Subject: Two-torch flame cutting tractor for our hire fleet

We hire out cutting equipment to shipyards and steel fabricators, and need about 1,000 portable flame cutting tractors a year: electric carriages that run along the plate and cut both edges of a strip at once. They are dragged about, knocked and left in the dust, so our depots must be able to repair them with ordinary tools. We want a mid-priced machine.

Plate needs travel speeds from 100 to 650 mm/min, set without steps and held steady, in either direction. The machine drags its hoses with about 20 N. Square-cut strips are 450 to 800 mm wide. Strips of 600 to 750 mm may have both edges bevelled, up to 40 degrees either way. Nozzle tips must set anywhere from 5 to 35 mm above the plate. Both cuts must shift sideways together by 100 mm while running. Operators also push the machine back by hand, steer it, and sight along a chalk line beside it.

It runs on bare plate or on our rail, which lifts it 10 mm and has two ribs, 3 mm wide and 2 mm high, at 184 mm centres. Without its outriggers the carriage may be 520 mm long and 260 mm wide. One person lifts it, so 25 kg at most without hoses. It must not tip on plate that slopes 10 degrees sideways, and whatever reaches out sideways must survive a 150 N pull at its end.

Supply is 220 V, 50 Hz. Oxygen comes at 7 bar and propane at 0.7 bar, through M16 x 1.5 unions, left-handed for fuel. Each torch needs its own gas settings and takes our three-cone nozzles with a 30 degree seat.

You cast light alloy in gravity dies and machine it yourselves. Please plan no press tools, and assembly by hand at a bench.

# The design

**What the strip and the hoses ask for**

The carriage runs on the strip between its two cuts, so the torches must reach past both sides of it. The pull is small: 20 N of hose drag on an 80 mm wheel is 20 × 0.04 = 0.8 N m at the axle. Speed is the harder demand, because 100 mm/min is only 0.4 turns a minute. The worst structural case is the 150 N pull at the end of a long arm.

**One bar for both torches**

Two separate arms would each need their own sideways adjustment, and shifting both cuts together would take two hands. I use one bar across the machine, on a post. Each torch has a slide on the bar, and the bar itself runs in a cross slide clamped to the post, which lets it move 130 mm.

The holders' centres can stand from 394 to 913 mm apart. A 40 degree bevel moves each tip 100 × sin 40° = 64 mm, and about 7 mm more at the plate. A 750 mm strip bevelled inward then needs 892 mm between holders, and a 600 mm strip bevelled outward needs 458 mm. Both fit with the tips up to 20 mm above the plate.

The bar is steel tube, 30 mm across with a 3.5 mm wall. A solid bar would weigh 5.5 kg a metre against 2.3 kg. With the cross slide fully out, the pull acts 724 mm from the clamp: 150 × 0.724 = 109 N m. With the rack's channel and a screw hole taken out of the section, that gives about 75 MPa, a third of the yield of S235.

A plain 320 mm tube extends the near end on an aluminium coupling. It carries no holder, but its 0.4 kg offsets part of the far torch's weight. With the tube alone the carriage would tip on a side slope of 10.9 degrees, too near the 10 asked, so a steel counterweight of 0.5 kg is screwed into the tube's outer end.

**Setting by rack and knob**

A lead screw would be slow over these distances and would fill with dust. Racks of module 1 and 16-tooth pinions move 50 mm a turn. Each rack stands proud of its bar and runs in a keyway in the slide, so it also keeps the bar from rolling.

Slit sleeves and a spring washer under each knob give the friction that holds a setting. The level slides have wave washers of 30 N. The height slides carry weight, so they get disc springs of 225 N.

Height travel is 37 mm up and 35 mm down. An upright tip starts 4 mm above bare plate and rises to 41 mm. At 40 degrees on the rail, the tip's lower edge starts near 35 mm and must come down 30 mm to reach 5 mm.

For bevels, the torch clamp's stud turns in a slit elbow. A pin in a slot stops it at 45 degrees each way, and a wing screw locks it.

**From 3,600 rpm to a crawl**

A 24 W permanent-magnet motor is cheap and easy to replace. Spur gears alone would need about five stages and could run back. One worm ahead of the last gears would need a wheel of 690 teeth. Two single-start worms, 30:1 and 23:1, with a final 1.5:1 in spur gears give 1,035:1. At full motor speed that is 3,600 / 1,035 × π × 80 = 874 mm/min, and the speed board is trimmed to 750. The worms' lead angles are near 4 degrees, so they hold the carriage without a brake.

The motor gives 24 / 377 = 0.064 N m. Through 1,035:1 at 25% efficiency, that is about 16 N m at the axle. The gears are rated at 2.5 N m. The wheels should slip near 1.6 N m, an estimate still to be tested, but twice what the hoses ask. A jammed wheel can't slip, and the bronze teeth bear only 8 N m, so the speed board must limit the motor's torque.

Motor and gear case are about 185 mm long together, and the body is at most 166 mm wide inside at that height. They therefore lie lengthwise, with the motor over the axle. Meshing the output gear directly with the axle gear would put the shafts 34 mm apart and run the gear case into the axle or the roof. An idler of 65 teeth moves the output shaft 112 mm behind the axle and leaves the ratio unchanged.

Hardened steel worms run on bronze wheels in grease. The output shaft runs in 6000 bearings, the worm shaft in 608 and the axle in 6002, all sealed.

**Pushing it back by hand**

Self-locking worms would block the wheels, so a clutch with 24 face teeth sits between the last worm wheel and its shaft. One tooth pitch is 7 mm of travel, so it soon drops in. Its lever clicks into a hard steel plate at both ends of its swing.

Two swivelling casters steer the rear and can be locked for straight runs. The drive wheels have grooves 4 mm wide and 3 mm deep at 184 mm centres for the rail. A 14 mm side rod carries an adjustable pointer for the chalk line. The 150 N pull bends it with 150 × 0.263 = 39 N m, or 148 MPa, which bright free-cutting steel, yielding near 400 MPa, bears.

**A cast body**

A welded sheet box would need many brackets for bearings, casters and gear case. One A356 casting with 5 mm walls has those seats, the ribs and the handle in it, and 1,000 a year pays for a gravity die. It needs 1.5 degrees of draft and 1 mm of stock on machined faces. Post, slides, elbows and torch clamps are cast the same way.

Panel, deck, covers and caster forks are laser cut, which needs no press tools. Shafts, wheels and gas fittings are turned. A galvanised shield stands 20 mm off the far side, between flame and motor.

**Eight valves on one brass block**

Separate valves and tees would add threaded joints, each a possible leak. A drilled brass manifold on top of the post has two main valves and feeds six more: fuel, preheat oxygen and cutting oxygen for each torch. Its fixed joints are silver brazed in one heat.

Each valve is an insert with an M10 x 1 thread on a copper ring, so a depot can change it and recut the seat. The narrowest drilled passage for cutting oxygen is 3 mm, or 7 mm², against 2 mm² in the 1.6 mm nozzle bore. Fuel unions are left-handed and notched.

**Wires and hoses**

The panel carries the mains inlet, fuse, lamp, power switch, reversing switch and speed knob. A thyristor board below it holds the motor's back voltage to the knob's setting. Body and panel are each earthed. Torch hoses of 680 to 865 mm arch over the bar, just long enough for all slides run out at full bevel.

**Building and mending it**

The reducer is built and greased on the bench. It then goes up into the body from below, where two dowels in its lid set the gear centres. Axle, wheels and casters follow, then board and panel, deck, post, bar, holders and the leak-tested manifold.

Each knob comes out with its pinion and bush after one set screw is slackened. The motor lead pulls off its switch, so the motor comes out without soldering.

**Check against the brief**

- Speed: top speed met, 750 mm/min against 650, in either direction and set without steps. The low end and steadiness are to be tested.
- Hose drag: 0.8 N m needed; grip to be tested.
- Strip widths: met, 394 to 913 mm between upright torches.
- Bevels: angle met, 45 degrees each way. Width missed for a 750 mm strip bevelled inward at 40 degrees with tips at 35 mm: 750 + 2 × (64 + 35 × tan 40°) = 937 mm, so the bar and its stops must reach 24 mm further. Beyond 22 degrees outward, the near holder must stand further out than its inner stop, or its hoses lean over the deck.
- Tip height: met, on plate and rail.
- Sideways shift: met, 130 mm.
- Hand pushing, steering and chalk line: met by clutch, casters and pointer.
- Rail: the drive wheels fit it, with 0.5 mm each side of a rib. The ribs do not guide the casters, so straight running is to be tested.
- Carriage: met, about 460 × 227 mm of 520 × 260.
- Mass: met on estimate, 20.8 kg of 25.
- Side slope: met on estimate, 15 degrees at the worst setting; to be tested. With bar and far holder run out to the far side and the near holder drawn in, the holders, about 2.3 kg each with 0.3 kg of hose, stand 630 mm to the far side and 114 mm to the near side, and the 3 kg of bar, rack and extension centre 78 mm to the far side. Without the counterweight that puts the centre of mass (2.3 × 630 − 2.3 × 114 + 3 × 78) / 20.9 = 68 mm off the middle, about 145 mm high with the hoses on. The wheels bear out to 96 mm abreast of it, and arctan (28 / 145) = 10.9 degrees. The masses are not known that closely. The counterweight, 572 mm to the near side, leaves (1,421 − 0.5 × 572) / 21.4 = 53 mm, and arctan (43 / 146) = 16.4 degrees. With bar and near holder run out to the near side and the far holder drawn in, it pulls the wrong way, as do the side rod and its collars, 0.5 kg at 220 mm: (2.3 × 413 − 2.3 × 150 + 3 × 52 + 0.5 × 702 + 0.5 × 220) / 21.4 = 57 mm, and arctan (39 / 146) = 15 degrees.
- 150 N pull: met for bar and rod. The post clamp would see 150 × 0.759 = 114 N m and may swing; to be tested, and given a second screw if it does.
- Supply, unions, nozzles and separate gas settings: met. Gas tightness is tested on every manifold.
- Repair with ordinary tools: met for valves, knobs and motor. For gears and bearings, a trial strip-down must show it. Missed for brazed joints, which ordinary tools can't remake, so depots must stock whole brazed manifolds and torch bodies.
- Knocks and dust: not shown; drop and dust tests are needed.
- Making: met, with no press tools and assembly by hand.
- Cost: not costed. Whether it is mid-priced stays open until the parts are priced.

Weak spots remain. The slides have no seals and need wiping. The overhung holders cock the bar, so the cross knob turns stiffly. The near side has no heat shield. The grease nipple is reached only with the bottom plate off. There is no emergency stop besides the power switch. Before release the slides need wipers, the near side a shield and the bottom plate a hole for the nipple. The knob's turning force must be worked out, and the buyer asked whether the yards demand an emergency stop.

design.py (build123d, millimetres) builds the pieces and their assembly, and ends with product, the parts list, where each made piece names the folder of its shop programs. Its other words: bodies: what moves as one, the first standing still; joins: how the copies of a body hold; joints: a tree, each at 0 in the pose drawn; stops: copies that meet at the end of a range; couples: gears, screws, belts and cables; followers: pushed along until they touch; rolls: how it runs on the floor; springs: their two ends; order: each copy with the way it comes from, and how far; show: about six seconds of the product at work; along: threaded on before the wire is fixed; yearly: how many are made in a year; spec: the ratings, loads, sizes and flows of such a product; lead: screwed in along its way; drives: what moves each axis; tools: tool points with their payload; harnesses: wires and cables with their ends, holds and runs, cut to length. Part 1 of 4:

FILE: design.py
"""Two-torch portable flame cutting tractor. x is travel, y runs along the crossbar; the origin lies under the drive axle."""

import functools
import math
from typing import NamedTuple

from build123d import *


X, Y, Z = Vector(1, 0, 0), Vector(0, 1, 0), Vector(0, 0, 1)
PITCH = {3: 0.5, 4: 0.7, 5: 0.8, 6: 1, 8: 1.25, 10: 1.5, 12: 1.75}  # ISO 261, coarse
DRAFT = 2  # gravity die castings
STOCK = 1  # left on cast faces that are machined
RUN = 0.05  # running clearance, taken off the shaft
TIGHT = 0.05  # interference of a press fit
SEAT_TIGHT = 0.01  # of a ball bearing: m5 on a shaft, M7 in a housing
PIN_TIGHT = 0.02  # of a dowel or sintered bush
CLAMP_GAP = 0.03  # in a slit clamp, before it is drawn shut
END_FLOAT = 0.1  # under an outer ring, so that no pair of bearings is preloaded
BRAZE_GAP = 0.1
COAT_GAP = 0.1  # end play between faces that turn on each other


class Drilling(NamedTuple):
    """A hole from its mouth. depth: at full diameter; tap: depth of thread; sink: diameter of the countersink; pitch: of a fine thread."""

    at: tuple
    along: Vector
    d: float
    depth: float
    tap: float = 0
    sink: float = 0
    ream: bool = False
    flat: bool = False
    pitch: float = 0


def polar(radius, degrees):
    return radius * math.cos(math.radians(degrees)), radius * math.sin(math.radians(degrees))


def steps(start, *lands, edge=0.5):
    """Outline (diameter, z) of a stepped shaft from its lands (diameter, end); lands that stand higher get a chamfer."""
    outline, z = [], start
    for k, (d, end) in enumerate(lands):
        before = lands[k - 1][0] if k else 0
        after = lands[k + 1][0] if k + 1 < len(lands) else 0
        first, last = (max(d - other, 0) / 2 if other > d - 2 * edge - 0.8 else edge for other in (before, after))  # a low step is all chamfer
        outline += [(round(d - 2 * first, 6), z), (round(d, 6), z + first), (round(d, 6), end - last), (round(d - 2 * last, 6), end)]
        z = end
    return list(dict.fromkeys(outline))


def bore(d, start, end, edge=0.4):
    """Outline of a through bore with a lead-in at each end."""
    return [(d + 2 * edge, start), (d, start + edge), (d, end - edge), (d + 2 * edge, end)]


# ---- Body
SKIRT_Z, LEDGE_Z, ROOF_Z, TOP_Z = 17, 85, 117, 122
WALL = TOP_Z - ROOF_Z
BODY_DRAFT = 1.5
BODY_REAR, BODY_FRONT, BODY_HALF = -322, 56, 95  # at the skirt
UPPER_REAR, UPPER_FRONT, UPPER_HALF = -290, 54, 88
LEDGE = [(-330, LEDGE_Z), (-105, LEDGE_Z), (-35, 110), (60, 110)]  # it rises over the gears and the wheel
HANDLE_END, HANDLE_HALF, GRIP_X = -360, 78, -335
UNDERCUT = [(-255, SKIRT_Z), (-262, 34), (-276, 46), (-316, 51), (-319, 86), (GRIP_X - 2, 106), (-370, 106)]  # clears the casters and the hand
BULKHEAD_X = -250
WHEEL_D, WHEEL_IN, WHEEL_OUT = 80, 84, 100
AXLE_Z = WHEEL_D / 2
ARCH_R, ARCH_Y = 44, 81
SEAT_IN, SEAT_OUT = 72.5, 81.5  # axle bearings 6002
AXLE_SEAT_FLOOR = SEAT_IN - END_FLOAT
CASTER_X, CASTER_Y, CASTER_SEAT_Z, CASTER_TRAIL, CASTER_D = -298, 77, 45, 12, 36
ROD_X, ROD_Z, ROD_D, ROD_END = -170, 52, 14, -366
ROD_SUNK, ROD_LOCK_AT, SIDE_RIB_Z = 19.5, (ROD_X, -84), 37  # blind socket, its set screw, the rib round it
ROD_FACE, STUD_FACE = -98, -100  # outer faces of the two side bosses
RIB_XS, RIB_Y = (-200, -85), 85
SHIELD_Z, SHIELD_SEAT, SHIELD_GAP = 68, 92.4, 20  # it stands clear of the wheel nut
SHIELD = (-215, 70, 22, 92)  # between the far flame and motor, bearing and wheel
SHIELD_T = 2
BOTTOM_T = 1
BOTTOM_SCREWS = [(x, s * RIB_Y) for x in RIB_XS for s in (-1, 1)] + [(47, -62), (47, 62)]
FIXTURE_BOLTS = [(x, s * 42) for x in (-265, 39) for s in (-1, 1)]  # beside bulkhead and nose; they hold the casting on the mill, their heads sunk under the roof
FIXTURE_SEAT_Z = TOP_Z - 6

# ---- Deck and panel
DECK = (-55, 100, -84, 84)
DECK_T = 5
DECK_Z = TOP_Z + DECK_T
DECK_EYES = [(82, -64), (82, 64)]
DECK_SCREWS = [(x, y) for x in (-42, 38) for y in (-70, 70)]
PANEL = (-284, -56, -82, 82)
PANEL_T = 2
PANEL_Z = TOP_Z + PANEL_T
PANEL_SCREWS = [(x, y) for x in (-275, -128, -66) for y in (-74, 74)]
DATA_PLATE, DATA_PLATE_T = (-163, -70, -68, 2), 0.5
WINDOW = (-246, -176, -72, 76)  # in the roof, under the controls
SOCKET_AT, SPEED_AT, REVERSE_AT, POWER_AT = (-230, -43), (-227, 20), (-230, 63), (-191, -28)
LAMP_AT = (-203, 0)  # behind the plug
FUSE_AT = (-200, 39)  # behind the speed knob
EARTH_AT, PANEL_EARTH_AT = (-215, -78), (-187, 24)
BOARD = (-188, -142, -66, 66)
BOARD_Z, BOARD_T = 64, 1.6
BOARD_POSTS = [(-167, -60), (-167, 60), (-167, -3)]
TRIMMERS = [(-171, 13), (-171, 24)]  # they set the top and the lowest speed, through holes in the bottom plate
CLIP_AT, CLIP_Z, CLIP_REACH, CLIP_BORE = (-125, 66), 80, 10, 4

# ---- Gearing, 30 x 23 x 1.5 = 1035: 3600 rpm at the motor is 874 mm/min, and the board is trimmed to 750
SPUR_M, AXLE_TEETH, IDLER_TEETH, OUTPUT_TEETH = 1.25, 33, 65, 22
SPUR_Y, SPUR_W, IDLER_W = -50, 12, 9  # inner face and widths
IDLER_RISE = 19  # degrees above the axle
IDLER_X = polar(SPUR_M * (AXLE_TEETH + IDLER_TEETH) / 2, 180 - IDLER_RISE)[0]
IDLER_Z = AXLE_Z + polar(SPUR_M * (AXLE_TEETH + IDLER_TEETH) / 2, IDLER_RISE)[1]
OUTPUT_X = IDLER_X - SPUR_M * (IDLER_TEETH + OUTPUT_TEETH) / 2
BACKLASH = 0.1
FAST_M, FAST_TEETH, FAST_WORM_D, FAST_CENTRES = 1, 30, 16, 23.05
SLOW_M, SLOW_TEETH, SLOW_WORM_D, SLOW_CENTRES = 1.25, 23, 17.5, 23.2
FAST_HELIX = math.degrees(math.asin(FAST_M / FAST_WORM_D))
SLOW_HELIX = math.degrees(math.asin(SLOW_M / SLOW_WORM_D))
FAST_LEAD = math.pi * FAST_M / math.cos(math.radians(FAST_HELIX))
SLOW_LEAD = math.pi * SLOW_M / math.cos(math.radians(SLOW_HELIX))
THROAT, THROAT_RIM = 0.35, 0.25  # at root and tip; the teeth wrap the worm over the middle 5 of the face and stand clear at the sides, where the grease enters

# ---- Reducer, about its output shaft
WORM_AT = (SLOW_CENTRES, -5)  # the upright worm shaft
MOTOR_Y, MOTOR_Z, MOTOR_FACE = WORM_AT[1] + FAST_CENTRES, 23, 58
MOTOR_D, MOTOR_L, MOTOR_FLANGE = 55, 95, 5
MOTOR_SCREWS = [(y, z) for y in (-30, 30) for z in (-13, 13)]
CASE = (-26, 53, -37, 49)
CASE_TOP, CASE_FLOOR = 44, -17
CASE_NEAR, CASE_FAR = -42, 54  # outer faces of the output bearings
GASKET_T = 0.5
LID_Z, LID_T, LID_PILLAR = CASE_TOP + GASKET_T, 5, 10
LID_SCREWS = [(-25, -36), (52, -36), (-25, 48), (33, 49)]
LID_DOWELS = [(-26, 6), (26, -37)]
LID_PILLARS = [(-14, -26), (-14, 38), (42, 26)]
REDUCER_DOWELS, DOWEL_PROUD = [(6, -28), (24, 36)], 4  # they set the output gear's centres to the idler
GREASE_AT = (30, 26, CASE_FLOOR - 9)  # under the motor's worm; the case is filled to that worm with 150 g of semi-fluid gear grease, NLGI 00
MOTOR_SPIGOT, SEAL_W = 3, 7
CLUTCH_Y, CLUTCH_THROW, CLUTCH_START, CLUTCH_SWING = 20, 4, -15, 115  # the pin rests 10 degrees past centre
DOG_Y, DOG_H, DOG_W, DOG_D, DOG_BORE = 4, 2, 2, 25, 21  # face teeth on wheel and sleeve; DOG_W is the gap
SLOW_WHEEL_PLAY = 0.4  # end play, so that the wheel runs free with both bearings pressed home
DOG_TEETH = 24  # one pitch is 7 mm of travel
DOG_GAPS = [360 / DOG_TEETH * k for k in range(DOG_TEETH // 2)]
GROOVE_Y = (11, 21.6)
SLEEVE_END, SPRING_END, SPRING_D, SPRING_WIRE = 25, 43, 19, 1.2
QUADRANT_R, QUADRANT_T = 44, 1
QUADRANT_Z = PANEL_Z + QUADRANT_T
LEVER_Z, LEVER_L, LEVER_H, LEVER_W, LEVER_PIN_Z = QUADRANT_Z + 1, 48, 35, 9, 12
DETENT_R, DETENT_HOLE, DETENT_GAP = 30, 2, 0.2  # a ball plunger in the lever drops into a hole of the quadrant at each end
BALL_D, PLUNGER_L = 2.5, 9
BALL_RISE = math.sqrt(BALL_D**2 - DETENT_HOLE**2) / 2  # of its centre over the quadrant, seated
CLUTCH_AT = (OUTPUT_X, CLUTCH_Y)
CLUTCH_WINDOW = (OUTPUT_X - 39, OUTPUT_X + 9, CLUTCH_Y - 9, CLUTCH_Y + 9)  # in the roof: reducer and motor slide back and tip out past the axle
LEVER_STOP_R = 36
LEVER_STOP_ASIDE = math.degrees(math.asin((LEVER_W / 2 + 3.5) / LEVER_STOP_R))
LEVER_STOPS = [(OUTPUT_X + polar(LEVER_STOP_R, a)[0], CLUTCH_Y + polar(LEVER_STOP_R, a)[1]) for a in (-LEVER_STOP_ASIDE, CLUTCH_SWING + LEVER_STOP_ASIDE)]
PAD_Z = IDLER_Z + LID_Z + LID_PILLAR
PADS = [(OUTPUT_X + x, y) for x, y in LID_PILLARS]
DOWEL_PADS = [(OUTPUT_X + x, y) for x, y in REDUCER_DOWELS]
PAD_SCREW_SUNK = 3

# ---- Post, crossbar and holders
BAR_X, BAR_Z, BAR_D, BAR_WALL = -52, 195, 30, 3.5
BAR_NEAR, BAR_L, EXTENSION_L, EXTENSION_WALL = -364, 1000, 320, 2
COUNTERWEIGHT_L, COUNTERWEIGHT_SEAT, COUNTERWEIGHT_SCREW = 124, 20, 10  # 0.5 kg in the extension's near end: its length, the depth bored for it, and its screw from the end
POST_D, POST_H, POST_FLANGE_D, POST_FLANGE_T = 34, 132, 76, 10
POST_SCREWS = [polar(30, 45 + 90 * k) for k in range(4)]
POST_CLAMP_H = 50
LEAN = 45  # of the knobs on the bar
RACK_M, RACK_W, RACK_H, RACK_SUNK, PINION_TEETH, PINION_HALF = 1, 8, 6, 2, 16, 6
RACK_PITCH = math.pi * RACK_M
PINION_R = RACK_M * PINION_TEETH / 2
CROSS_TEETH, HEIGHT_TEETH = 304, 54
CROSS_RACK_START = 40  # from the bar's near end
CROSS_RACK_SCREWS = [RACK_PITCH * k for k in (8, 80, 152, 224, 296)]
HEIGHT_RACK_SCREWS = [RACK_PITCH * k for k in (4, 27, 50)]
CROSS_SLIDE_L, HOLDER_SLIDE_L, SLIDE_D = 70, 60, 42
POCKET_D, POCKET_TOP, POCKET_FLOOR, BUSH_TOP = 20, 18, -7, 30
BUSH_LOCK_Z, BUSH_GROOVE_D = 12, 18.5  # a set screw in its groove keeps the bush
SPRING_GAP, SHIM_T = 0.8, 0.5  # working height of the spring washer under a knob, and the steel shim that it rubs
WAVE_T, DISC_T, DISC_FREE = 0.2, 0.5, 1.15  # thickness of those washers, and the disc spring's free height
KNOB_SEAT, KNOB_PIN = BUSH_TOP + SPRING_GAP + SHIM_T, 4
EAR_AT, EAR_HALF, EAR_SCREW_Y = -26, 8, 14
SLIT = 1.5
HOLDER_YS = (-172, 536)
KNUCKLE_X, KNUCKLE_D, KNUCKLE_T = 45, 32, 14
COLUMN_X, COLUMN_D, COLUMN_WALL, COLUMN_L = 84, 22, 3.5, 207  # the height bar, from the crossbar
HEIGHT_RACK_START = 24
HEIGHT_SLEEVE_L, HEIGHT_SLEEVE_D, HEIGHT_PINION_Z = 54, 33, -7
HEIGHT_EAR_Y = 22  # slit and friction screw on the far side
PIVOT_Z, SOCKET_FLOOR, SOCKET_TOP = 104, 11, 27  # the bevel axis; the elbow's socket above it
ELBOW_REAR, ELBOW_FRONT, ELBOW_EAR = -14, 30, (8, -17)
STUD_D, BEVEL_PIN_X, BEVEL_PIN_D, BEVEL_PIN_SUNK, BEVEL_SLOT_W = 16, 22, 5, 12, 6
TORCH_X, TORCH_D, TORCH_CLAMP_H = 64, 32, 30
TORCH_EAR_X = TORCH_X + 25
WING_EAR_HALF, TORCH_EAR_SEAT = 11, 15  # the torch clamp's wings pass 3 clear of its ring
BEVELS = (-22, 20)  # as set in use, tips outward
BEVEL_MOST = 45
CROSS_TRAVEL = (-80, 50)
STOP_HEAD_R = 3.5
HOLDER_ROOM = STOP_HEAD_R + HOLDER_SLIDE_L / 2
HOLDER_INNERMOST = (-152, 242)  # at cutting height, and bevelled up to 22 degrees, the torches clear deck and shield wherever the cross slide stands
CROSS_STOPS = [-CROSS_SLIDE_L / 2 - CROSS_TRAVEL[1] - STOP_HEAD_R, CROSS_SLIDE_L / 2 - CROSS_TRAVEL[0] + STOP_HEAD_R]
HOLDER_ENDS = [(BAR_NEAR + 10, HOLDER_INNERMOST[0] + HOLDER_ROOM), (HOLDER_INNERMOST[1] - HOLDER_ROOM, BAR_NEAR + BAR_L - 10)]
BAR_STOPS = [*HOLDER_ENDS[0], *CROSS_STOPS, *HOLDER_ENDS[1]]
HEIGHT_UP = BAR_Z - HEIGHT_SLEEVE_L / 2 - PIVOT_Z - SOCKET_TOP
HEIGHT_DOWN = 35  # used at full bevel, on the rail, or past the plate's edge
HEIGHT_STOP = BAR_Z + HEIGHT_SLEEVE_L / 2 + HEIGHT_DOWN + STOP_HEAD_R - PIVOT_Z - SOCKET_FLOOR


def pinion_offset(bar_d):
    """From a racked bar's axis to its pinion's."""
    return bar_d / 2 - RACK_SUNK + RACK_H - RACK_M + PINION_R


# ---- Gas
MANIFOLD_Z, MANIFOLD_TURN, STEM_X = 289, -30, 12
BLOCK_L, BLOCK_W, BLOCK_H = 78, 55, 30
RISERS = [(x, y) for y in (-13, 13) for x in (-28, 0, 28)]  # preheat oxygen, fuel, cutting oxygen; near torch, far torch
INLET_Y, GALLERY_D, GALLERY_Z, FUEL_Z = 17.5, 5, -6, 1
INLET_Z = (GALLERY_Z + FUEL_Z) / 2
FUEL_RISER_Y = 10.5  # the fuel gallery and its risers stay clear of the oxygen inlet's bore
RISER_SOCKET, INLET_SOCKET, NIPPLE_SOCKET = (12, 7), (14, 10), (11, 8)  # across and deep; soft from brazing, their spigots bear 24, 37 and 18 N m
PORT_D, PORT_DEPTH, CHAMBER_L, SEAT_D, SEAL_RING_T = 10, 6, 4.5, 4, 1  # a bonnet screws into M10 x 1 over a copper ring
SEAT_DEPTH = PORT_DEPTH + CHAMBER_L
VALVE_Z, VALVE_D, VALVE_FLATS, VALVE_TOP = 32, 24, 19, 60  # from the block's top
VALVE_SEAT_X = VALVE_FLATS / 2 - SEAT_DEPTH
INLET_FLATS, NIPPLE_FLATS, BONNET_FLATS, FLATS_L = 17, 14, 14, 6  # hexagons for the second spanner
VALVE_WAYS = (270, 270, 345, 180, 90, 15)  # where the six hand wheels point
VALVE_TURNS = 2
WHEEL_SEAT, WHEEL_HUB, NEEDLE_SQUARE, SQUARE_L = 31, 7, 3.6, 6
SQUARE_CORNERS = 4.7  # the O-ring passes clear of them, and a cone leads it onto the stem
STEM_D, STEM_BORE, STEM_SUNK, STEM_DEPTH = 22, 16, 4, 30
TORCH_TOP, TORCH_FOOT, NOZZLE_TIP, NIPPLE_R, NIPPLE_L = 27, -42, -100, 11, 22
NIPPLE_WAYS = (60, 180, 300)  # preheat oxygen, fuel, cutting oxygen
CONE_TOP, CONE_FOOT, CONE_D = -12, -30, 18  # 30 degree nozzle seat
UNION_L, UNION_DEPTH, HOSE_PITCH = 30, 7, 1.25
INLET_L = 20
GUIDE_Y, STOP_COLLAR_Y, COLLAR_D = -236, -180, 26
GUIDE_REACH, GUIDE_DROP, GUIDE_BEND = 50, 50, 10


def cone_d(z):
    return CONE_D - 2 * (z - CONE_FOOT) * math.tan(math.radians(15))


def corners(flats):
    """Across the corners of a hexagon bar."""
    return round(flats * 2 / math.sqrt(3) + 0.1, 1)


def hex_land(flats, start, end):
    """Outline of a hexagon's length, its corners chamfered."""
    return [(flats, start), (corners(flats), start + 0.6), (corners(flats), end - 0.6), (flats, end)]


def fuel_mark(flats, middle=FLATS_L / 2):
    """The notch in the corners that marks a left-hand fuel gas thread, ISO 3253."""
    return [(flats + 0.6, middle - 0.5, middle + 0.5)]


# ---- Turned outlines: (diameter, z). Grooves: (diameter, from, to)
WHEEL_FACE, WASHER_T, AXLE_END = 94, 4, 108.5
AXLE = steps(-AXLE_END, (8, 0.5 - WHEEL_FACE), (12 - RUN, 0.5 - SEAT_OUT), (15 + SEAT_TIGHT, SPUR_Y), (18, SEAT_IN), (15 + SEAT_TIGHT, SEAT_OUT - 0.5),
             (12 - RUN, WHEEL_FACE - 0.5), (8, AXLE_END))
AXLE_GROOVES = [(6.2, -WHEEL_FACE - 1.5, 0.5 - WHEEL_FACE), (6.2, WHEEL_FACE - 0.5, WHEEL_FACE + 1.5)]
AXLE_KEYS = [(12, -87.5, 4, 10), (12, 87.5, 4, 10), (15, -61, 5, 16)]  # shaft, middle, width, length; DIN 6885
KEY_DEPTHS = {3: (1.8, 1.4), 4: (2.5, 1.8), 5: (3, 2.3)}  # in shaft and hub
WHEEL = [(19, SEAT_OUT), (20, SEAT_OUT + 0.5), (20, WHEEL_IN), (WHEEL_D - 2, WHEEL_IN), (WHEEL_D, WHEEL_IN + 1), (WHEEL_D, WHEEL_OUT - 1), (WHEEL_D - 2, WHEEL_OUT)]
WHEEL_BORE = [(12.8, SEAT_OUT), (12, SEAT_OUT + 0.4), (12, WHEEL_FACE), (56, WHEEL_FACE), (62, WHEEL_OUT)]
WHEEL_GROOVES = [(WHEEL_D - 6, 90, 94)]  # for the rail
AXLE_GEAR = steps(0, (SPUR_M * (AXLE_TEETH + 2), SPUR_W), (26, 21), (20, SEAT_IN + SPUR_Y))
IDLER = steps(0, (SPUR_M * (IDLER_TEETH + 2), IDLER_W), (26, SPUR_W))
OUTPUT_GEAR = steps(SPUR_Y - CASE_NEAR, (14, -7), (20, 0), (SPUR_M * (OUTPUT_TEETH + 2), SPUR_W))
IDLER_STUD = steps(STUD_FACE - 3, (22, STUD_FACE), (16 + TIGHT, -80), (15.5, SPUR_Y - SPUR_W - COAT_GAP), (12 - RUN, SPUR_Y + 3))
IDLER_STUD_GROOVES = [(11.5, SPUR_Y + COAT_GAP, SPUR_Y + COAT_GAP + 1.1)]  # DIN 471
IDLER_STUD_HOLE = Drilling((0, 0, STUD_FACE - 3), Z, 6, 14, tap=10)  # for the puller
OUTPUT_SHAFT = steps(SPUR_Y - SPUR_W - 3, (10 + SEAT_TIGHT, DOG_Y), (12 - RUN, SPRING_END - 3), (16, SPRING_END), (20, 45), (14, CASE_FAR - 8), (10 + SEAT_TIGHT, CASE_FAR + 3))
OUTPUT_GROOVES = [(9.6, SPUR_Y - SPUR_W - 1.1, SPUR_Y - SPUR_W), (9.6, CASE_FAR, CASE_FAR + 1.1)]  # DIN 471
OUTPUT_KEYS = [(10, -52, 3, 16), (12, 20, 4, 20)]
SLOW_WHEEL_D = SLOW_M * (SLOW_TEETH / math.cos(math.radians(SLOW_HELIX)) + 2) + 2 * THROAT_RIM
SLOW_FACE = (WORM_AT[1] - 5, WORM_AT[1] + 5)
SLOW_WHEEL = steps(CASE_NEAR + 8, (14, -30), (18, SLOW_FACE[0]), (SLOW_WHEEL_D, SLOW_FACE[1]), (DOG_D, DOG_Y + DOG_H), edge=0.3)
SLOW_WHEEL_BORE = [(10.8, CASE_NEAR + 8), (10 + RUN, CASE_NEAR + 8.4), (10 + RUN, DOG_Y - SLOW_WHEEL_PLAY), (DOG_BORE, DOG_Y - SLOW_WHEEL_PLAY), (DOG_BORE, DOG_Y + DOG_H)]
DOG_ROOT = DOG_Y + DOG_H + 0.3
CLUTCH_SLEEVE = steps(DOG_Y, (DOG_D, 12), (26, SLEEVE_END), edge=0.3)
CLUTCH_SLEEVE_BORE = [(DOG_BORE, DOG_Y), (DOG_BORE, DOG_ROOT + COAT_GAP), *bore(12, DOG_ROOT + COAT_GAP, SLEEVE_END)]
CLUTCH_GROOVES = [(18, *GROOVE_Y)]
CRANK_Z, CLUTCH_BOSS = 14, LID_Z + LID_PILLAR
CLUTCH_SHAFT = steps(CRANK_Z, (17, CRANK_Z + 10), (11, LID_Z - COAT_GAP), (8 - RUN, LEVER_Z + 20 - IDLER_Z))
CLUTCH_SHAFT_GROOVES = [(6, CLUTCH_BOSS, CLUTCH_BOSS + 0.75)]  # DIN 6799
WORM_HALF = 11
FAST_FACE = (MOTOR_Z - 4, MOTOR_Z + 4)
WORM_PIN_Z = 32
WORM_JOURNAL = 8 - SEAT_TIGHT  # a push fit, so that lid and shaft lift out
WORM_SHAFT = steps(CASE_FLOOR - 7, (WORM_JOURNAL, CASE_FLOOR), (12, -WORM_HALF), (SLOW_WORM_D + 2 * SLOW_M, WORM_HALF), (13, FAST_FACE[0]), (10 - 0.02, LID_Z), (WORM_JOURNAL, LID_Z + 7))
WORM_BEARINGS = (CASE_FLOOR - 7, LID_Z + 2 * END_FLOAT)
FAST_WHEEL_D = FAST_M * (FAST_TEETH / math.cos(math.radians(FAST_HELIX)) + 2) + 2 * THROAT_RIM
FAST_WHEEL = steps(FAST_FACE[0], (FAST_WHEEL_D, FAST_FACE[1]), (18, 37), edge=0.3)
MOTOR_WORM = steps(-WORM_HALF, (FAST_WORM_D + 2 * FAST_M, WORM_HALF), (13, 24))
MOTOR_PIN_Z = 18
CASTER_FORK_T, CASTER_FORK_GAP, CASTER_FORK_TOP = 2, 15, CASTER_SEAT_Z - 3
CASTER_STEM = steps(CASTER_FORK_TOP - CASTER_FORK_T, (8 - 0.1, CASTER_FORK_TOP), (14, CASTER_SEAT_Z), (10 - RUN, CASTER_SEAT_Z + 28))
CASTER_LOCK_Z = CASTER_SEAT_Z + 18
CASTER_STEM_GROOVES = [(7, CASTER_LOCK_Z - 3.1, CASTER_LOCK_Z + 3.1)]
CASTER_WHEEL = steps(-7, (14, -6), (CASTER_D, 6), (14, 7))
CASTER_HALF = CASTER_FORK_GAP / 2 + CASTER_FORK_T
CASTER_PIN = steps(-CASTER_HALF - 2, (12, -CASTER_HALF), (8 - RUN, CASTER_HALF + 3))
CASTER_PIN_GROOVES = [(6, CASTER_HALF + 0.6, CASTER_HALF + 1.35)]  # DIN 6799
POST_SHOULDER = BAR_Z - POST_CLAMP_H / 2 - DECK_Z
POST = steps(0, (POST_FLANGE_D, POST_FLANGE_T), (42, POST_SHOULDER), (POST_D - CLAMP_GAP, POST_H), edge=1)
STEM_SOCKET = [(STEM_D, POST_H - STEM_DEPTH), (STEM_D, POST_H - 0.5), (STEM_D + 1, POST_H)]
PINION = steps(-PINION_HALF, (2 * (PINION_R + RACK_M), PINION_HALF), (10 - RUN, KNOB_SEAT + 12))
PINION_BUSH = steps(PINION_HALF, (POCKET_D - RUN, POCKET_TOP), (22, BUSH_TOP))
PINION_BUSH_GROOVES = [(BUSH_GROOVE_D, BUSH_LOCK_Z - 2.7, BUSH_LOCK_Z + 2.7)]
COUPLING = steps(-25, (BAR_D - 2 * EXTENSION_WALL + 0.5 + TIGHT, 0), (BAR_D - 2 * BAR_WALL + 0.5 - RUN, 32))
SIDE_ROD = steps(ROD_END - ROD_FACE, (ROD_D - RUN, ROD_SUNK), edge=0.8)
COLLAR = steps(-10, (COLLAR_D, 10), edge=1)
TORCH_BODY = steps(TORCH_FOOT, (TORCH_D - CLAMP_GAP, TORCH_CLAMP_H / 2), (38, TORCH_TOP), edge=1)
TORCH_BORE = [(22, TORCH_FOOT), (22, CONE_FOOT - 2.5), (20.5, CONE_FOOT - 2.5), (20.5, CONE_FOOT), (CONE_D, CONE_FOOT), (cone_d(CONE_TOP), CONE_TOP), (8, CONE_TOP), (8, CONE_TOP + 3), (0, CONE_TOP + 3)]
NOZZLE_FLANGE = CONE_FOOT - 3.5
NOZZLE_NUT = [(22, TORCH_FOOT - 10), (27.8, TORCH_FOOT - 8.3), (27.8, TORCH_FOOT - 2), (22, TORCH_FOOT - 2), (22, NOZZLE_FLANGE - 1), (20, NOZZLE_FLANGE)]
NOZZLE_NUT_GROOVES = [(20, TORCH_FOOT - 2, TORCH_FOOT + 0.5)]


def spigot(d, depth):
    """The end of a fitting that is brazed into a socket."""
    return [(d - BRAZE_GAP - 1, -depth), (d - BRAZE_GAP, 0.5 - depth), (d - BRAZE_GAP, 0)]


HOSE_RELIEF = 10.4
NIPPLE = [*spigot(*NIPPLE_SOCKET), *hex_land(NIPPLE_FLATS, 0, FLATS_L), (12, FLATS_L), (12, NIPPLE_L - 0.8), (HOSE_RELIEF, NIPPLE_L)]
NIPPLE_GROOVES = [(HOSE_RELIEF, FLATS_L + 2, NIPPLE_L - 10)]
NIPPLE_BORE = [(4, NIPPLE[0][1]), (4, NIPPLE_L - 2), (8, NIPPLE_L)]
INLET = [*spigot(*INLET_SOCKET), *hex_land(INLET_FLATS, 0, FLATS_L), (16, FLATS_L), (16, INLET_L - 1), (14, INLET_L)]  # M16 x 1.5 gas inlet
INLET_GROOVES = [(14, FLATS_L, INLET_L - 10)]
FOOT_SINK = 9  # it gathers a passage that meets the socket's floor off centre
INLET_BORE = [(FOOT_SINK, INLET[0][1]), (5, INLET[0][1] + 2), (5, INLET_L - 3), (11, INLET_L)]
VALVE_BODY = [*spigot(*RISER_SOCKET), (15, 0), (15, VALVE_Z - 13), (VALVE_D, VALVE_Z - 9), (VALVE_D, VALVE_Z + 9), (12, VALVE_Z + 13), (12, VALVE_TOP - 0.8), (HOSE_RELIEF, VALVE_TOP)]
VALVE_GROOVES = [(HOSE_RELIEF, VALVE_Z + 14, VALVE_TOP - 10)]
VALVE_MARK = [(VALVE_D - 2, VALVE_Z + 6.5, VALVE_Z + 7.5)]  # left-hand
BONNET_SHOULDER, BONNET_THREAD_END, BONNET_END = SEAT_DEPTH + SEAL_RING_T, 18, 25  # from the seat
BONNET_NECK = BONNET_END - 10
BONNET = [(PORT_D - 1.2, CHAMBER_L + 1.5), (PORT_D, CHAMBER_L + 2.1), (PORT_D, BONNET_SHOULDER), *hex_land(BONNET_FLATS, BONNET_SHOULDER, BONNET_NECK), (12, BONNET_NECK),
          (12, BONNET_END - 3.3), (10.4, BONNET_END - 2.5), (10.4, BONNET_END - 0.5), (9.4, BONNET_END)]
BACK_SEAT = BONNET[0][1]  # two turns open, the needle's collar meets this face, with its thread still 6 short of the seal
SEAL_RECESS = [(5.1, BONNET_END - 2), (7.4, BONNET_END - 2), (7.4, BONNET_END - 0.6), (8.1, BONNET_END)]  # O-ring 5 x 1.5, with a lead-in of 30 degrees
BONNET_BORE = [(6, BACK_SEAT), (6, BONNET_THREAD_END), (5.1, BONNET_THREAD_END), *SEAL_RECESS]
GLAND_FLATS, GLAND_D = 15, 17.4
GLAND = [(GLAND_FLATS, BONNET_END - 8), (GLAND_D, BONNET_END - 7.4), (GLAND_D, BONNET_END + 1.9), (GLAND_FLATS, BONNET_END + 2.5)]
GLAND_BORE = [(12, BONNET_END - 8), (12, BONNET_END - 2), (11, BONNET_END - 2), (11, BONNET_END), (5.2, BONNET_END), (5.2, BONNET_END + 2.5)]
NEEDLE_COLLAR, NEEDLE_THREAD = 7.5, (BACK_SEAT + 3, BONNET_THREAD_END - 1.5)
NEEDLE = [(2, 0), (5, 3), (5, BACK_SEAT - 2), (NEEDLE_COLLAR - 0.6, BACK_SEAT - 2), (NEEDLE_COLLAR, BACK_SEAT - 1.7), (NEEDLE_COLLAR, NEEDLE_THREAD[1] - 1.25), (5, NEEDLE_THREAD[1]),
          (5, WHEEL_SEAT - 0.5), (SQUARE_CORNERS, WHEEL_SEAT), (SQUARE_CORNERS, WHEEL_SEAT + SQUARE_L), (3, WHEEL_SEAT + SQUARE_L), (3, WHEEL_SEAT + 11), (2.2, WHEEL_SEAT + 11.4)]
NEEDLE_GROOVES = [(2.3, WHEEL_SEAT + SQUARE_L, WHEEL_SEAT + WHEEL_HUB), (6, *NEEDLE_THREAD), (4.6, BACK_SEAT, NEEDLE_THREAD[0])]

# ---- Holes
BODY_TOP_HOLES = [
    *(Drilling((x, y, TOP_Z), -Z, 4, 11, tap=9.5) for x, y in PANEL_SCREWS + LEVER_STOPS),
    *(Drilling((x, y, TOP_Z), -Z, 6, 15, tap=13) for x, y in DECK_SCREWS + POST_SCREWS),
]
BODY_FIXTURE_HOLES = [Drilling((x, y, FIXTURE_SEAT_Z), -Z, 6, WALL + 2, ream=True) for x, y in FIXTURE_BOLTS]
BODY_REDUCER_HOLES = [
    *(Drilling((x, y, TOP_Z), -Z, 10.5, PAD_SCREW_SUNK, flat=True) for x, y in PADS),
    *(Drilling((x, y, TOP_Z), -Z, 5.5, 10) for x, y in PADS),
    *(Drilling((x, y, TOP_Z), -Z, 4 + CLAMP_GAP, 10, ream=True) for x, y in DOWEL_PADS),
]
BODY_UNDER_HOLES = [
    *(Drilling((x, y, SKIRT_Z), Z, 4, 13, tap=10.5) for x, y in BOTTOM_SCREWS),
    *(Drilling((x, y, BOARD_Z), Z, 3, 10, tap=8) for x, y in BOARD_POSTS),
    Drilling((*EARTH_AT, BOARD_Z), Z, 4, 13, tap=10.5),
    Drilling((*CLIP_AT, CLIP_Z), Z, 4, 13, tap=10.5),
    Drilling((*ROD_LOCK_AT, SIDE_RIB_Z), Z, 6, 13.5, tap=11.5),
]
BODY_CASTER_HOLES = [Drilling((CASTER_X, s * CASTER_Y, CASTER_SEAT_Z), Z, 10, 31, sink=11, ream=True) for s in (-1, 1)]
BODY_NEAR_HOLES = [Drilling((IDLER_X, STUD_FACE, IDLER_Z), Y, 16, 20, sink=17, ream=True), Drilling((ROD_X, ROD_FACE, ROD_Z), Y, ROD_D, ROD_SUNK, sink=15, ream=True)]
BODY_SIDE_HOLES = [
    *(Drilling((x, SHIELD_SEAT, SHIELD_Z), -Y, 6, 20, tap=18) for x in RIB_XS),
    *(Drilling((-317.5, s * CASTER_Y, CASTER_LOCK_Z), X, 6, 20, tap=18) for s in (-1, 1)),
]
CASE_TOP_HOLES = [*(Drilling((x, y, CASE_TOP), -Z, 4, 13, tap=10) for x, y in LID_SCREWS), *(Drilling((x, y, CASE_TOP), -Z, 4 - PIN_TIGHT, 7, ream=True) for x, y in LID_DOWELS)]
CASE_MOTOR_HOLES = [Drilling((MOTOR_FACE, MOTOR_Y + y, MOTOR_Z + z), -X, 4, 10.5, tap=8.2) for y, z in MOTOR_SCREWS]
GREASE_HOLE = Drilling(GREASE_AT, Z, 6, 13, tap=11.2)
LID_HOLES = [
    *(Drilling((x, y, 0), Z, 4.5, LID_T + 1) for x, y in LID_SCREWS),
    *(Drilling((x, y, 0), Z, 4 + RUN, LID_T + 1, ream=True) for x, y in LID_DOWELS),
    Drilling((0, CLUTCH_Y, 0), Z, 8, LID_PILLAR + 2, sink=8.8, ream=True),
    *(Drilling((x, y, 0), Z, 5, LID_PILLAR + 4, tap=LID_PILLAR + 2.6) for x, y in LID_PILLARS),
    *(Drilling((x, y, 0), Z, 4 - PIN_TIGHT, LID_PILLAR + 2, ream=True) for x, y in REDUCER_DOWELS),
]
CLUTCH_SHAFT_HOLES = [Drilling((*polar(CLUTCH_THROW, CLUTCH_START), CRANK_Z), Z, 5 - PIN_TIGHT, 6, ream=True), Drilling((0, -4, LEVER_Z + LEVER_PIN_Z - IDLER_Z), Y, 3, 9)]
LEVER_HOLES = [Drilling((0, 0, 0), Z, 8, 22, sink=8.6, ream=True), Drilling((0, -11, LEVER_PIN_Z), Y, 3, 23)]
PLUNGER_HOLE = Drilling((DETENT_R, 0, 0), Z, 4, 17, tap=15.5)
CASTER_STEM_HOLE = Drilling((0, 0, CASTER_FORK_TOP), -Z, 8, 3)
POST_HOLES = [*(Drilling((x, y, POST_FLANGE_T), -Z, 6.6, POST_FLANGE_T + 1) for x, y in POST_SCREWS), Drilling((POST_D / 2, 0, POST_H - 14), -X, 6, 11, tap=9)]
EAR_HOLES = [hole for s in (-1, 1) for hole in (Drilling((EAR_AT, s * EAR_SCREW_Y, EAR_HALF), -Z, 5.5, EAR_HALF - 0.5), Drilling((EAR_AT, s * EAR_SCREW_Y, EAR_HALF), -Z, 5, 21, tap=19))]
POCKET_AT = (pinion_offset(BAR_D), 0, POCKET_TOP)
HEIGHT_POCKET_AT = (pinion_offset(COLUMN_D), -POCKET_TOP, HEIGHT_PINION_Z)
BUSH_LOCK_HOLE = Drilling((POCKET_AT[0], -15, BUSH_LOCK_Z), Y, 5, 9, tap=7.2)
HEIGHT_LOCK_HOLE = Drilling((HEIGHT_POCKET_AT[0] + 15, -BUSH_LOCK_Z, HEIGHT_PINION_Z), -X, 5, 9, tap=7.2)
AHEAD = Vector(*polar(1, LEAN)).rotate(Axis.X, -90)  # the tractor's +x and +z, seen from a slide whose pinion stands along z
UPRIGHT = Vector(*polar(1, 90 - LEAN)).rotate(Axis.X, 90)
POST_EAR_AT, POST_EAR_HALF = AHEAD * (26 - BAR_X), 14
ELBOW_PIN_Z = (SOCKET_FLOOR + SOCKET_TOP) / 2


def clamp_holes(x, z, half, d, near=None):
    """Across a slit in the plane y = 0: clear on the near side, tapped beyond."""
    clear, near = {5: 5.5, 6: 6.6, 8: 9}[d], near or half
    return [Drilling((x, -near, z), Y, clear, near - 0.5), Drilling((x, -near, z), Y, d, near + half + 6, tap=near + half + 3.6)]


def cross_hole(d, across, z):
    return Drilling((0, -across / 2, z), Y, d, across + 1)


def rack_screw_holes(bar_d, places):
    return [Drilling((-bar_d / 2, 0, z), X, 3.4, bar_d, sink=8.8) for z in places]


CROSSBAR_HOLES = [*rack_screw_holes(BAR_D, [CROSS_RACK_START + z for z in CROSS_RACK_SCREWS]), *(Drilling((0, BAR_D / 2, y - BAR_NEAR), -Y, 4, 7, tap=5.5) for y in BAR_STOPS[1:]),
                  Drilling((0, BAR_D / 2, BAR_STOPS[0] - BAR_NEAR), -Y, 4.5, 5)]
COUPLING_SOCKET = Drilling((0, 0, 0), Z, BAR_D - 2 * BAR_WALL + 0.5, COUPLING[-1][1] + 1)
COUPLING_HOLES = [Drilling((0, BAR_D / 2 - BAR_WALL + 0.25, BAR_STOPS[0] - BAR_NEAR), -Y, 4, 13, tap=10)]
HEIGHT_BAR_HOLES = [*rack_screw_holes(COLUMN_D, [HEIGHT_RACK_START + z for z in HEIGHT_RACK_SCREWS]), Drilling((0, COLUMN_D / 2, HEIGHT_STOP), -Y, 4, 7, tap=5.5),
                    cross_hole(4, COLUMN_D, ELBOW_PIN_Z - SOCKET_FLOOR)]
COLLAR_HOLES = [Drilling((0, COLLAR_D / 2, 0), -Y, 6, 11, tap=9), Drilling((-COLLAR_D / 2, 0, 0), X, 6, 11, tap=9)]
BEVEL_PIN_HOLE = Drilling((BEVEL_PIN_X, 0, STUD_D / 2), -Z, BEVEL_PIN_D - PIN_TIGHT, BEVEL_PIN_SUNK, ream=True)
TORCH_CLAMP_HOLES = [BEVEL_PIN_HOLE, *clamp_holes(TORCH_EAR_X, 0, WING_EAR_HALF, 6, TORCH_EAR_SEAT)]


def passage(start, end, d):
    """A slanted hole; its drill starts 1 ahead of the face."""
    way = Vector(end) - Vector(start)
    return Drilling(tuple(Vector(start) - way.normalized()), way.normalized(), d, way.length + 1)


def valve_port(mouth, along, seat):
    """The bonnet's thread, whose core runs on as the chamber, and the seat that a needle shuts."""
    return [Drilling(mouth, along, PORT_D, SEAT_DEPTH, tap=PORT_DEPTH, flat=True, pitch=1), Drilling(mouth, along, SEAT_D, SEAT_DEPTH + seat)]


RISER_FLOOR = BLOCK_H / 2 - RISER_SOCKET[1]
PLUG_X, FUEL_Y = (size / 2 - PORT_DEPTH - CHAMBER_L / 2 for size in (BLOCK_L, BLOCK_W))  # the chambers of the two main valves
MAIN_PORTS = [valve_port((BLOCK_L / 2, 0, GALLERY_Z), -X, 8), valve_port((0, -BLOCK_W / 2, FUEL_Z), Y, BLOCK_W / 2 + FUEL_RISER_Y - SEAT_DEPTH)]
MANIFOLD_HOLES = [
    *(Drilling((x, y, BLOCK_H / 2), -Z, *RISER_SOCKET, flat=True) for x, y in RISERS),
    Drilling((STEM_X, 0, -BLOCK_H / 2), Z, STEM_D, STEM_SUNK, flat=True),
    # fuel: inlet, main valve, cross gallery, two risers
    Drilling((-BLOCK_L / 2, -INLET_Y, INLET_Z), X, *INLET_SOCKET, flat=True),
    *MAIN_PORTS[1],
    Drilling((INLET_SOCKET[1] - BLOCK_L / 2, -FUEL_Y, INLET_Z), X, 3.5, BLOCK_L / 2 - INLET_SOCKET[1]),
    *(Drilling((0, side * FUEL_RISER_Y, RISER_FLOOR), -Z, 3.5, RISER_FLOOR - FUEL_Z) for side in (-1, 1)),
    # oxygen: inlet, plugged cross hole, main valve, plugged long gallery, four risers
    Drilling((-BLOCK_L / 2, INLET_Y, INLET_Z), X, *INLET_SOCKET, flat=True),
    *MAIN_PORTS[0],
    Drilling((-BLOCK_L / 2, 0, GALLERY_Z), X, GALLERY_D, BLOCK_L - 15),
    Drilling((PLUG_X, BLOCK_W / 2, INLET_Z), -Y, GALLERY_D, 3.5, flat=True),
    Drilling((-BLOCK_L / 2, INLET_Y, INLET_Z), X, 7, BLOCK_L / 2 + PLUG_X + 1),
    Drilling((PLUG_X, BLOCK_W / 2, INLET_Z), -Y, 3.5, BLOCK_W / 2),
    *(passage((0.96 * x, 0.8 * y, RISER_FLOOR), (0.82 * x, 0, GALLERY_Z), 3.5) for x, y in RISERS if x),
]
VALVE_HOLES = [
    *valve_port((VALVE_FLATS / 2, 0, VALVE_Z), -X, 5),
    passage((0, 0, -RISER_SOCKET[1]), (-5, 0, VALVE_Z), 3.5),
    passage((0, 0, VALVE_TOP), (1.2, 0, VALVE_Z), 3.5),
]
NIPPLE_FLOOR = TORCH_TOP - NIPPLE_SOCKET[1]
NOZZLE_GROOVES = (-18, -25)  # preheat oxygen, fuel
TORCH_HOLES = [
    *(Drilling((*polar(NIPPLE_R, a), TORCH_TOP), -Z, *NIPPLE_SOCKET, flat=True) for a in NIPPLE_WAYS),
    *(Drilling((*polar(NIPPLE_R, a), NIPPLE_FLOOR), -Z, 4, NIPPLE_FLOOR - z) for a, z in zip(NIPPLE_WAYS, (-10, -19))),
    *(passage((*polar(cone_d(z) / 2, a), z), (*polar(NIPPLE_R, a), z + 1.7 * (NIPPLE_R - cone_d(z) / 2)), 2) for a, z in zip(NIPPLE_WAYS, NOZZLE_GROOVES)),
    passage((*polar(NIPPLE_R - 0.5, NIPPLE_WAYS[2]), NIPPLE_FLOOR), (*polar(1.5, NIPPLE_WAYS[2]), CONE_TOP + 2), 3),
]


# ---- Sketches and features that many pieces share

def outline(points, plane=Plane.XY):
    return plane * Face(Wire.make_polygon([Vector(*p) for p in points]))


def side_view(points):
    """An outline in x and z."""
    return outline(points, Plane.XZ)


def plan(x0, x1, y0, y1, radius, z=0):
    return Pos((x0 + x1) / 2, (y0 + y1) / 2, z) * rounded(Face.make_rect(x1 - x0, y1 - y0), radius)


def rounded(face, radius):
    return face.fillet_2d(radius, face.vertices())


def turn(profile, at=(0, 0, 0), along=Z, mode=Mode.ADD):
    """Revolves an outline (diameter, z) about the line through at."""
    points = [(d / 2, z) for d, z in profile]
    points = [(0, points[0][1])] * (points[0][0] > 0) + points + [(0, points[-1][1])] * (points[-1][0] > 0)
    frame = Plane(origin=at, z_dir=along)
    section = Face(Wire.make_polygon([frame.origin + frame.x_dir * r + frame.z_dir * z for r, z in points]))
    revolve(section, Axis(frame.origin, frame.z_dir), mode=mode)


def cut(profile, at=(0, 0, 0), along=Z):
    turn(profile, at, along, Mode.SUBTRACT)


def groove(grooves):
    for d, start, end in grooves:
        revolve(side_view([(d / 2, start), (d / 2 + 10, start), (d / 2 + 10, end), (d / 2, end)]), Axis.Z, mode=Mode.SUBTRACT)


def drill(holes):
    for hole in holes:
        core = hole.d - (hole.pitch or PITCH[hole.d]) if hole.tap else hole.d
        profile = [(hole.sink, -1), (hole.sink, 0), (hole.d, (hole.sink - hole.d) / 2)] if hole.sink else [(hole.d, -1.5)]
        profile += [(hole.d, hole.tap), (core, hole.tap)] if hole.tap else []
        depth = hole.depth + 0.6 * hole.ream  # the drill goes ahead of the reamer
        cut(profile + [(core, depth), (0, depth + (0 if hole.flat else 0.3 * core))], hole.at, hole.along)


def block(x0, x1, y0, y1, z0, z1, mode=Mode.ADD):
    extrude(outline([(x0, y0), (x1, y0), (x1, y1), (x0, y1)], Plane.XY.offset(z0)), z1 - z0, dir=Z, mode=mode)


def hexagon(flats, z0, z1, mode=Mode.ADD):
    extrude(outline([polar(flats / math.sqrt(3), 60 * k) for k in range(6)], Plane.XY.offset(z0)), z1 - z0, dir=Z, mode=mode)


def face_off(at, toward, d, height=4):
    """A machined round face at a point, looking toward that way."""
    cut([(d, 0), (d, height)], at, toward)


def key_seats(keys):
    """Closed keyways on a shaft's +x side."""
    for d, middle, width, length in keys:
        floor = Plane(origin=(d / 2 - KEY_DEPTHS[width][0], 0, middle), x_dir=Z, z_dir=X)
        extrude(floor * slot(length, width), 5, mode=Mode.SUBTRACT)


def slot(length, width):
    with BuildSketch() as sketch:
        SlotOverall(length, width)
    return sketch.face()


def keyway(d, width):
    block(0, d / 2 + KEY_DEPTHS[width][1], -width / 2, width / 2, -200, 200, Mode.SUBTRACT)


def tooth_flank(module, teeth, helix=0, shift=0):
    """An involute of 20 degrees as (radius, degrees from its tooth's middle): root, foot, middle and tip. shift: how far the hob stands back."""
    lean = math.cos(math.radians(helix))
    pitch_r, pressure = module * teeth / lean / 2, math.atan(math.tan(math.radians(20)) / lean)
    base_r, root_r, tip_r = pitch_r * math.cos(pressure), pitch_r + shift - 1.25 * module, pitch_r + shift + 1.05 * module

    def half_angle(r):
        angle = math.acos(min(base_r / r, 1))
        return math.degrees(math.pi / 2 / teeth + (shift * math.tan(pressure) - BACKLASH / 2) / pitch_r + math.tan(pressure) - pressure - math.tan(angle) + angle)

    foot_r = max(base_r, root_r + 0.35 * module)
    return [(root_r, half_angle(foot_r) + math.degrees(0.12 * module / root_r)), *((r, half_angle(r)) for r in (foot_r, (foot_r + tip_r) / 2, tip_r))]


def gear_outline(module, teeth):
    """Spur teeth, one of them on +x; the blank sets the tip circle."""
    (root_r, toe), *flank = tooth_flank(module, teeth)
    edges = []
    for k in range(teeth):
        middle = 360 * k / teeth
        rising, falling = [polar(r, middle - a) for r, a in flank], [polar(r, middle + a) for r, a in reversed(flank)]
        edges += [Edge.make_line(polar(root_r, middle - toe), rising[0]), Edge.make_three_point_arc(*rising), Edge.make_line(rising[-1], falling[0]), Edge.make_three_point_arc(*falling),
                  Edge.make_line(falling[-1], polar(root_r, middle + toe)), Edge.make_line(polar(root_r, middle + toe), polar(root_r, middle + 360 / teeth - toe))]
    return Face(Wire(edges))


def hob(module, teeth, start, end):
    """Cuts the gaps of a spur gear."""
    gaps = Pos(0, 0, start) * Face(Wire.make_circle(module * (teeth / 2 + 3)), [gear_outline(module, teeth).outer_wire()])
    extrude(gaps, end - start, dir=Z, mode=Mode.SUBTRACT)


def wrap(worm_d, rise):
    """How far beside its wheel's middle plane a worm's pitch circle has fallen back by so much."""
    return math.sqrt(rise * (worm_d - rise))


def hob_throated(module, teeth, face, helix, worm_d):
    """A worm wheel's throat, and the gaps that a hob like the worm sinks into it, so that the teeth bear along a line."""
    pitch_r, middle = module * teeth / math.cos(math.radians(helix)) / 2, sum(face) / 2
    rim, edge = wrap(worm_d, THROAT), (face[1] - face[0]) / 2 + 0.1

    def section(aside, rise):
        flank, twist = tooth_flank(module, teeth, helix, rise), math.degrees(aside * math.tan(math.radians(helix)) / pitch_r)
        near, far = ([Vector(*polar(r, twist + start + way * a), middle + aside) for r, a in flank] for start, way in ((0, 1), (360 / teeth, -1)))
        mouth = Vector(*polar(pitch_r + 2 * module, twist + 180 / teeth), middle + aside)
        sides = [e for p in (near, far) for e in (Edge.make_line(*p[:2]), Edge.make_spline(p[1:], parameters=[0, 0.5, 1]), Edge.make_line(p[3], mouth))]
        return Wire([Edge.make_line(far[0], near[0]), *sides[:3], *sides[:2:-1]])

    add(Pos(0, 0, middle) * Solid.make_torus(pitch_r + worm_d / 2, worm_d / 2 - module), mode=Mode.SUBTRACT)
    sunk = [(-rim, THROAT), (-rim / 2, THROAT / 4), (0, 0), (rim / 2, THROAT / 4), (rim, THROAT)]
    first, *others = [Solid.make_loft([section(*at) for at in zone]) for zone in ([(-edge, THROAT), sunk[0]], sunk, [sunk[-1], (edge, THROAT)])]
    gap = first.fuse(*others)
    add([gap.rotate(Axis.Z, 360 * k / teeth) for k in range(teeth)], mode=Mode.SUBTRACT, clean=False)


def worm_gap(module, lead):
    """Width at the root of a worm's groove."""
    return lead / 2 + BACKLASH / 2 - 2.5 * module * math.tan(math.radians(20))


def chase_worm(module, pitch_d, lead):
    """A right-handed single-start worm; its groove crosses +x at z = 0."""
    root_r, height = pitch_d / 2 - 1.25 * module, 2.4 * module
    narrow = worm_gap(module, lead) / 2
    wide = narrow + height * math.tan(math.radians(20))
    section = side_view([(root_r, -narrow), (root_r + height, -wide), (root_r + height, wide), (root_r, narrow)])
    one_turn = Solid.sweep(section, Wire([Edge.make_helix(lead, lead, pitch_d / 2)]), is_frenet=True)
    reach = math.ceil(WORM_HALF / lead + 0.5)
    for k in range(-reach, reach):
        add(Pos(0, 0, k * lead) * one_turn, mode=Mode.SUBTRACT, clean=False)


def boss(d, half, at, near=None):
    """A cast hub along y, drafted both ways from the parting at y = 0."""
    slope, near = 2 * math.tan(math.radians(DRAFT)), near or half
    turn([(d - slope * near, -near), (d, 0), (d - slope * half, half)], at, Y)

def barrel(d, start, end, at, along):
    """A cast barrel that lies in the parting; its ends are coned for draft."""
    turn([(0, start - 0.05 * d), (d, start), (d, end), (0, end + 0.05 * d)], at, along)


def pillar(x, y, d, tip, root, mode=Mode.ADD):
    """A cast pillar along z, of diameter d at its tip."""
    wide = d + 2 * abs(root - tip) * math.tan(math.radians(BODY_DRAFT))
    turn(sorted([(d, tip), (wide, root)], key=lambda p: p[1]), (x, y, 0), mode=mode)


def turned(profile, inside=None, grooves=(), holes=()):
    with BuildPart() as piece:
        turn(profile)
        if inside:
            cut(inside)
        groove(grooves)
        drill(holes)
    return piece.part


def plate(face, thickness):
    with BuildPart() as piece:
        extrude(face, thickness, dir=Z)
    return piece.part


def pierced(face, holes):
    """A flat outline with round holes (x, y, d)."""
    with BuildSketch() as sketch:
        add(face)
        for x, y, d in holes:
            with Locations((x, y)):
                Circle(d / 2, mode=Mode.SUBTRACT)
    return sketch.face()


# ---- Carriage

@functools.cache
def body_skin():
    """The outside of the body, as the upper die half forms it."""
    foot, height = SKIRT_Z - STOCK, TOP_Z - SKIRT_Z + 2 * STOCK
    with BuildPart() as lower:
        extrude(plan(BODY_REAR, BODY_FRONT, -BODY_HALF, BODY_HALF, 12, foot), height, taper=BODY_DRAFT)
        above = side_view([*LEDGE, (LEDGE[-1][0], 150), (LEDGE[0][0], 150)])
        extrude(above.fillet_2d(90, [v for v in above.vertices() if LEDGE[0][0] < v.X < LEDGE[-1][0]]), 110, both=True, mode=Mode.SUBTRACT)
        fillet([e for e in lower.edges() if e.bounding_box().min.Z > LEDGE_Z - 1 and (e.bounding_box().size.Y < 100 or not -300 < e.center().X < 40)], 3)
    with BuildPart() as handle:
        loop = outline([(HANDLE_END, -HANDLE_HALF), (-270, 1 - UPPER_HALF), (-270, UPPER_HALF - 1), (HANDLE_END, HANDLE_HALF)], Plane.XY.offset(foot))
        extrude(rounded(loop, 10), TOP_Z - 1 - foot, taper=BODY_DRAFT)
        extrude(-plan(GRIP_X, UPPER_REAR + 8, 11 - HANDLE_HALF, HANDLE_HALF - 11, 6, TOP_Z), TOP_Z - foot + 1, taper=BODY_DRAFT, mode=Mode.SUBTRACT)
        fillet(handle.edges().group_by(Axis.Z)[-1], 3)
    with BuildPart() as skin:
        extrude(plan(UPPER_REAR, UPPER_FRONT, -UPPER_HALF, UPPER_HALF, 8, foot), height, taper=BODY_DRAFT)
        fillet(skin.edges().group_by(Axis.Z)[-1], 4)
        add([lower.part, handle.part])
        turn([(16, ROD_Z), (14, LEDGE_Z + 1), (10, LEDGE_Z + 3)], (ROD_X, 6 - BODY_HALF, 0))  # the rib over the side rod's boss
        for side in (-1, 1):
            turn([(27, LEDGE_Z - 2), (26, 97), (22, 101), (12, 103)], (CASTER_X, side * CASTER_Y, 0))
        for x, y in FIXTURE_BOLTS:
            pillar(x, y, 15, FIXTURE_SEAT_Z, TOP_Z + STOCK + 1, Mode.SUBTRACT)
    return skin.part


def side_bosses():
    """The bosses of the idler stud and the side rod: (x, z, face, diameter)."""
    return [(IDLER_X, IDLER_Z, STUD_FACE, 30), (ROD_X, ROD_Z, ROD_FACE, 24)]


def arch(radius, y, side):
    """A wheel arch, open to that side and downward."""
    flare = polar(radius, 3)
    foot = flare[0] + (AXLE_Z + flare[1]) * math.tan(math.radians(3))
    with BuildPart() as room:
        with BuildSketch(Plane.XZ):
            with BuildLine():
                ThreePointArc((flare[0], AXLE_Z + flare[1]), (0, AXLE_Z + radius), (-flare[0], AXLE_Z + flare[1]))
                Polyline((-flare[0], AXLE_Z + flare[1]), (-foot, 0), (foot, 0), (flare[0], AXLE_Z + flare[1]))
            make_face()
        extrude(amount=110, dir=Y * side)
        lean = math.tan(math.radians(BODY_DRAFT))
        extrude(outline([(0, -1), (side * (y - lean * (SKIRT_Z + 1)), -1), (side * (y + lean * (100 - SKIRT_Z)), 100), (0, 100)], Plane.YZ), 80, both=True, mode=Mode.SUBTRACT)
    return room.part
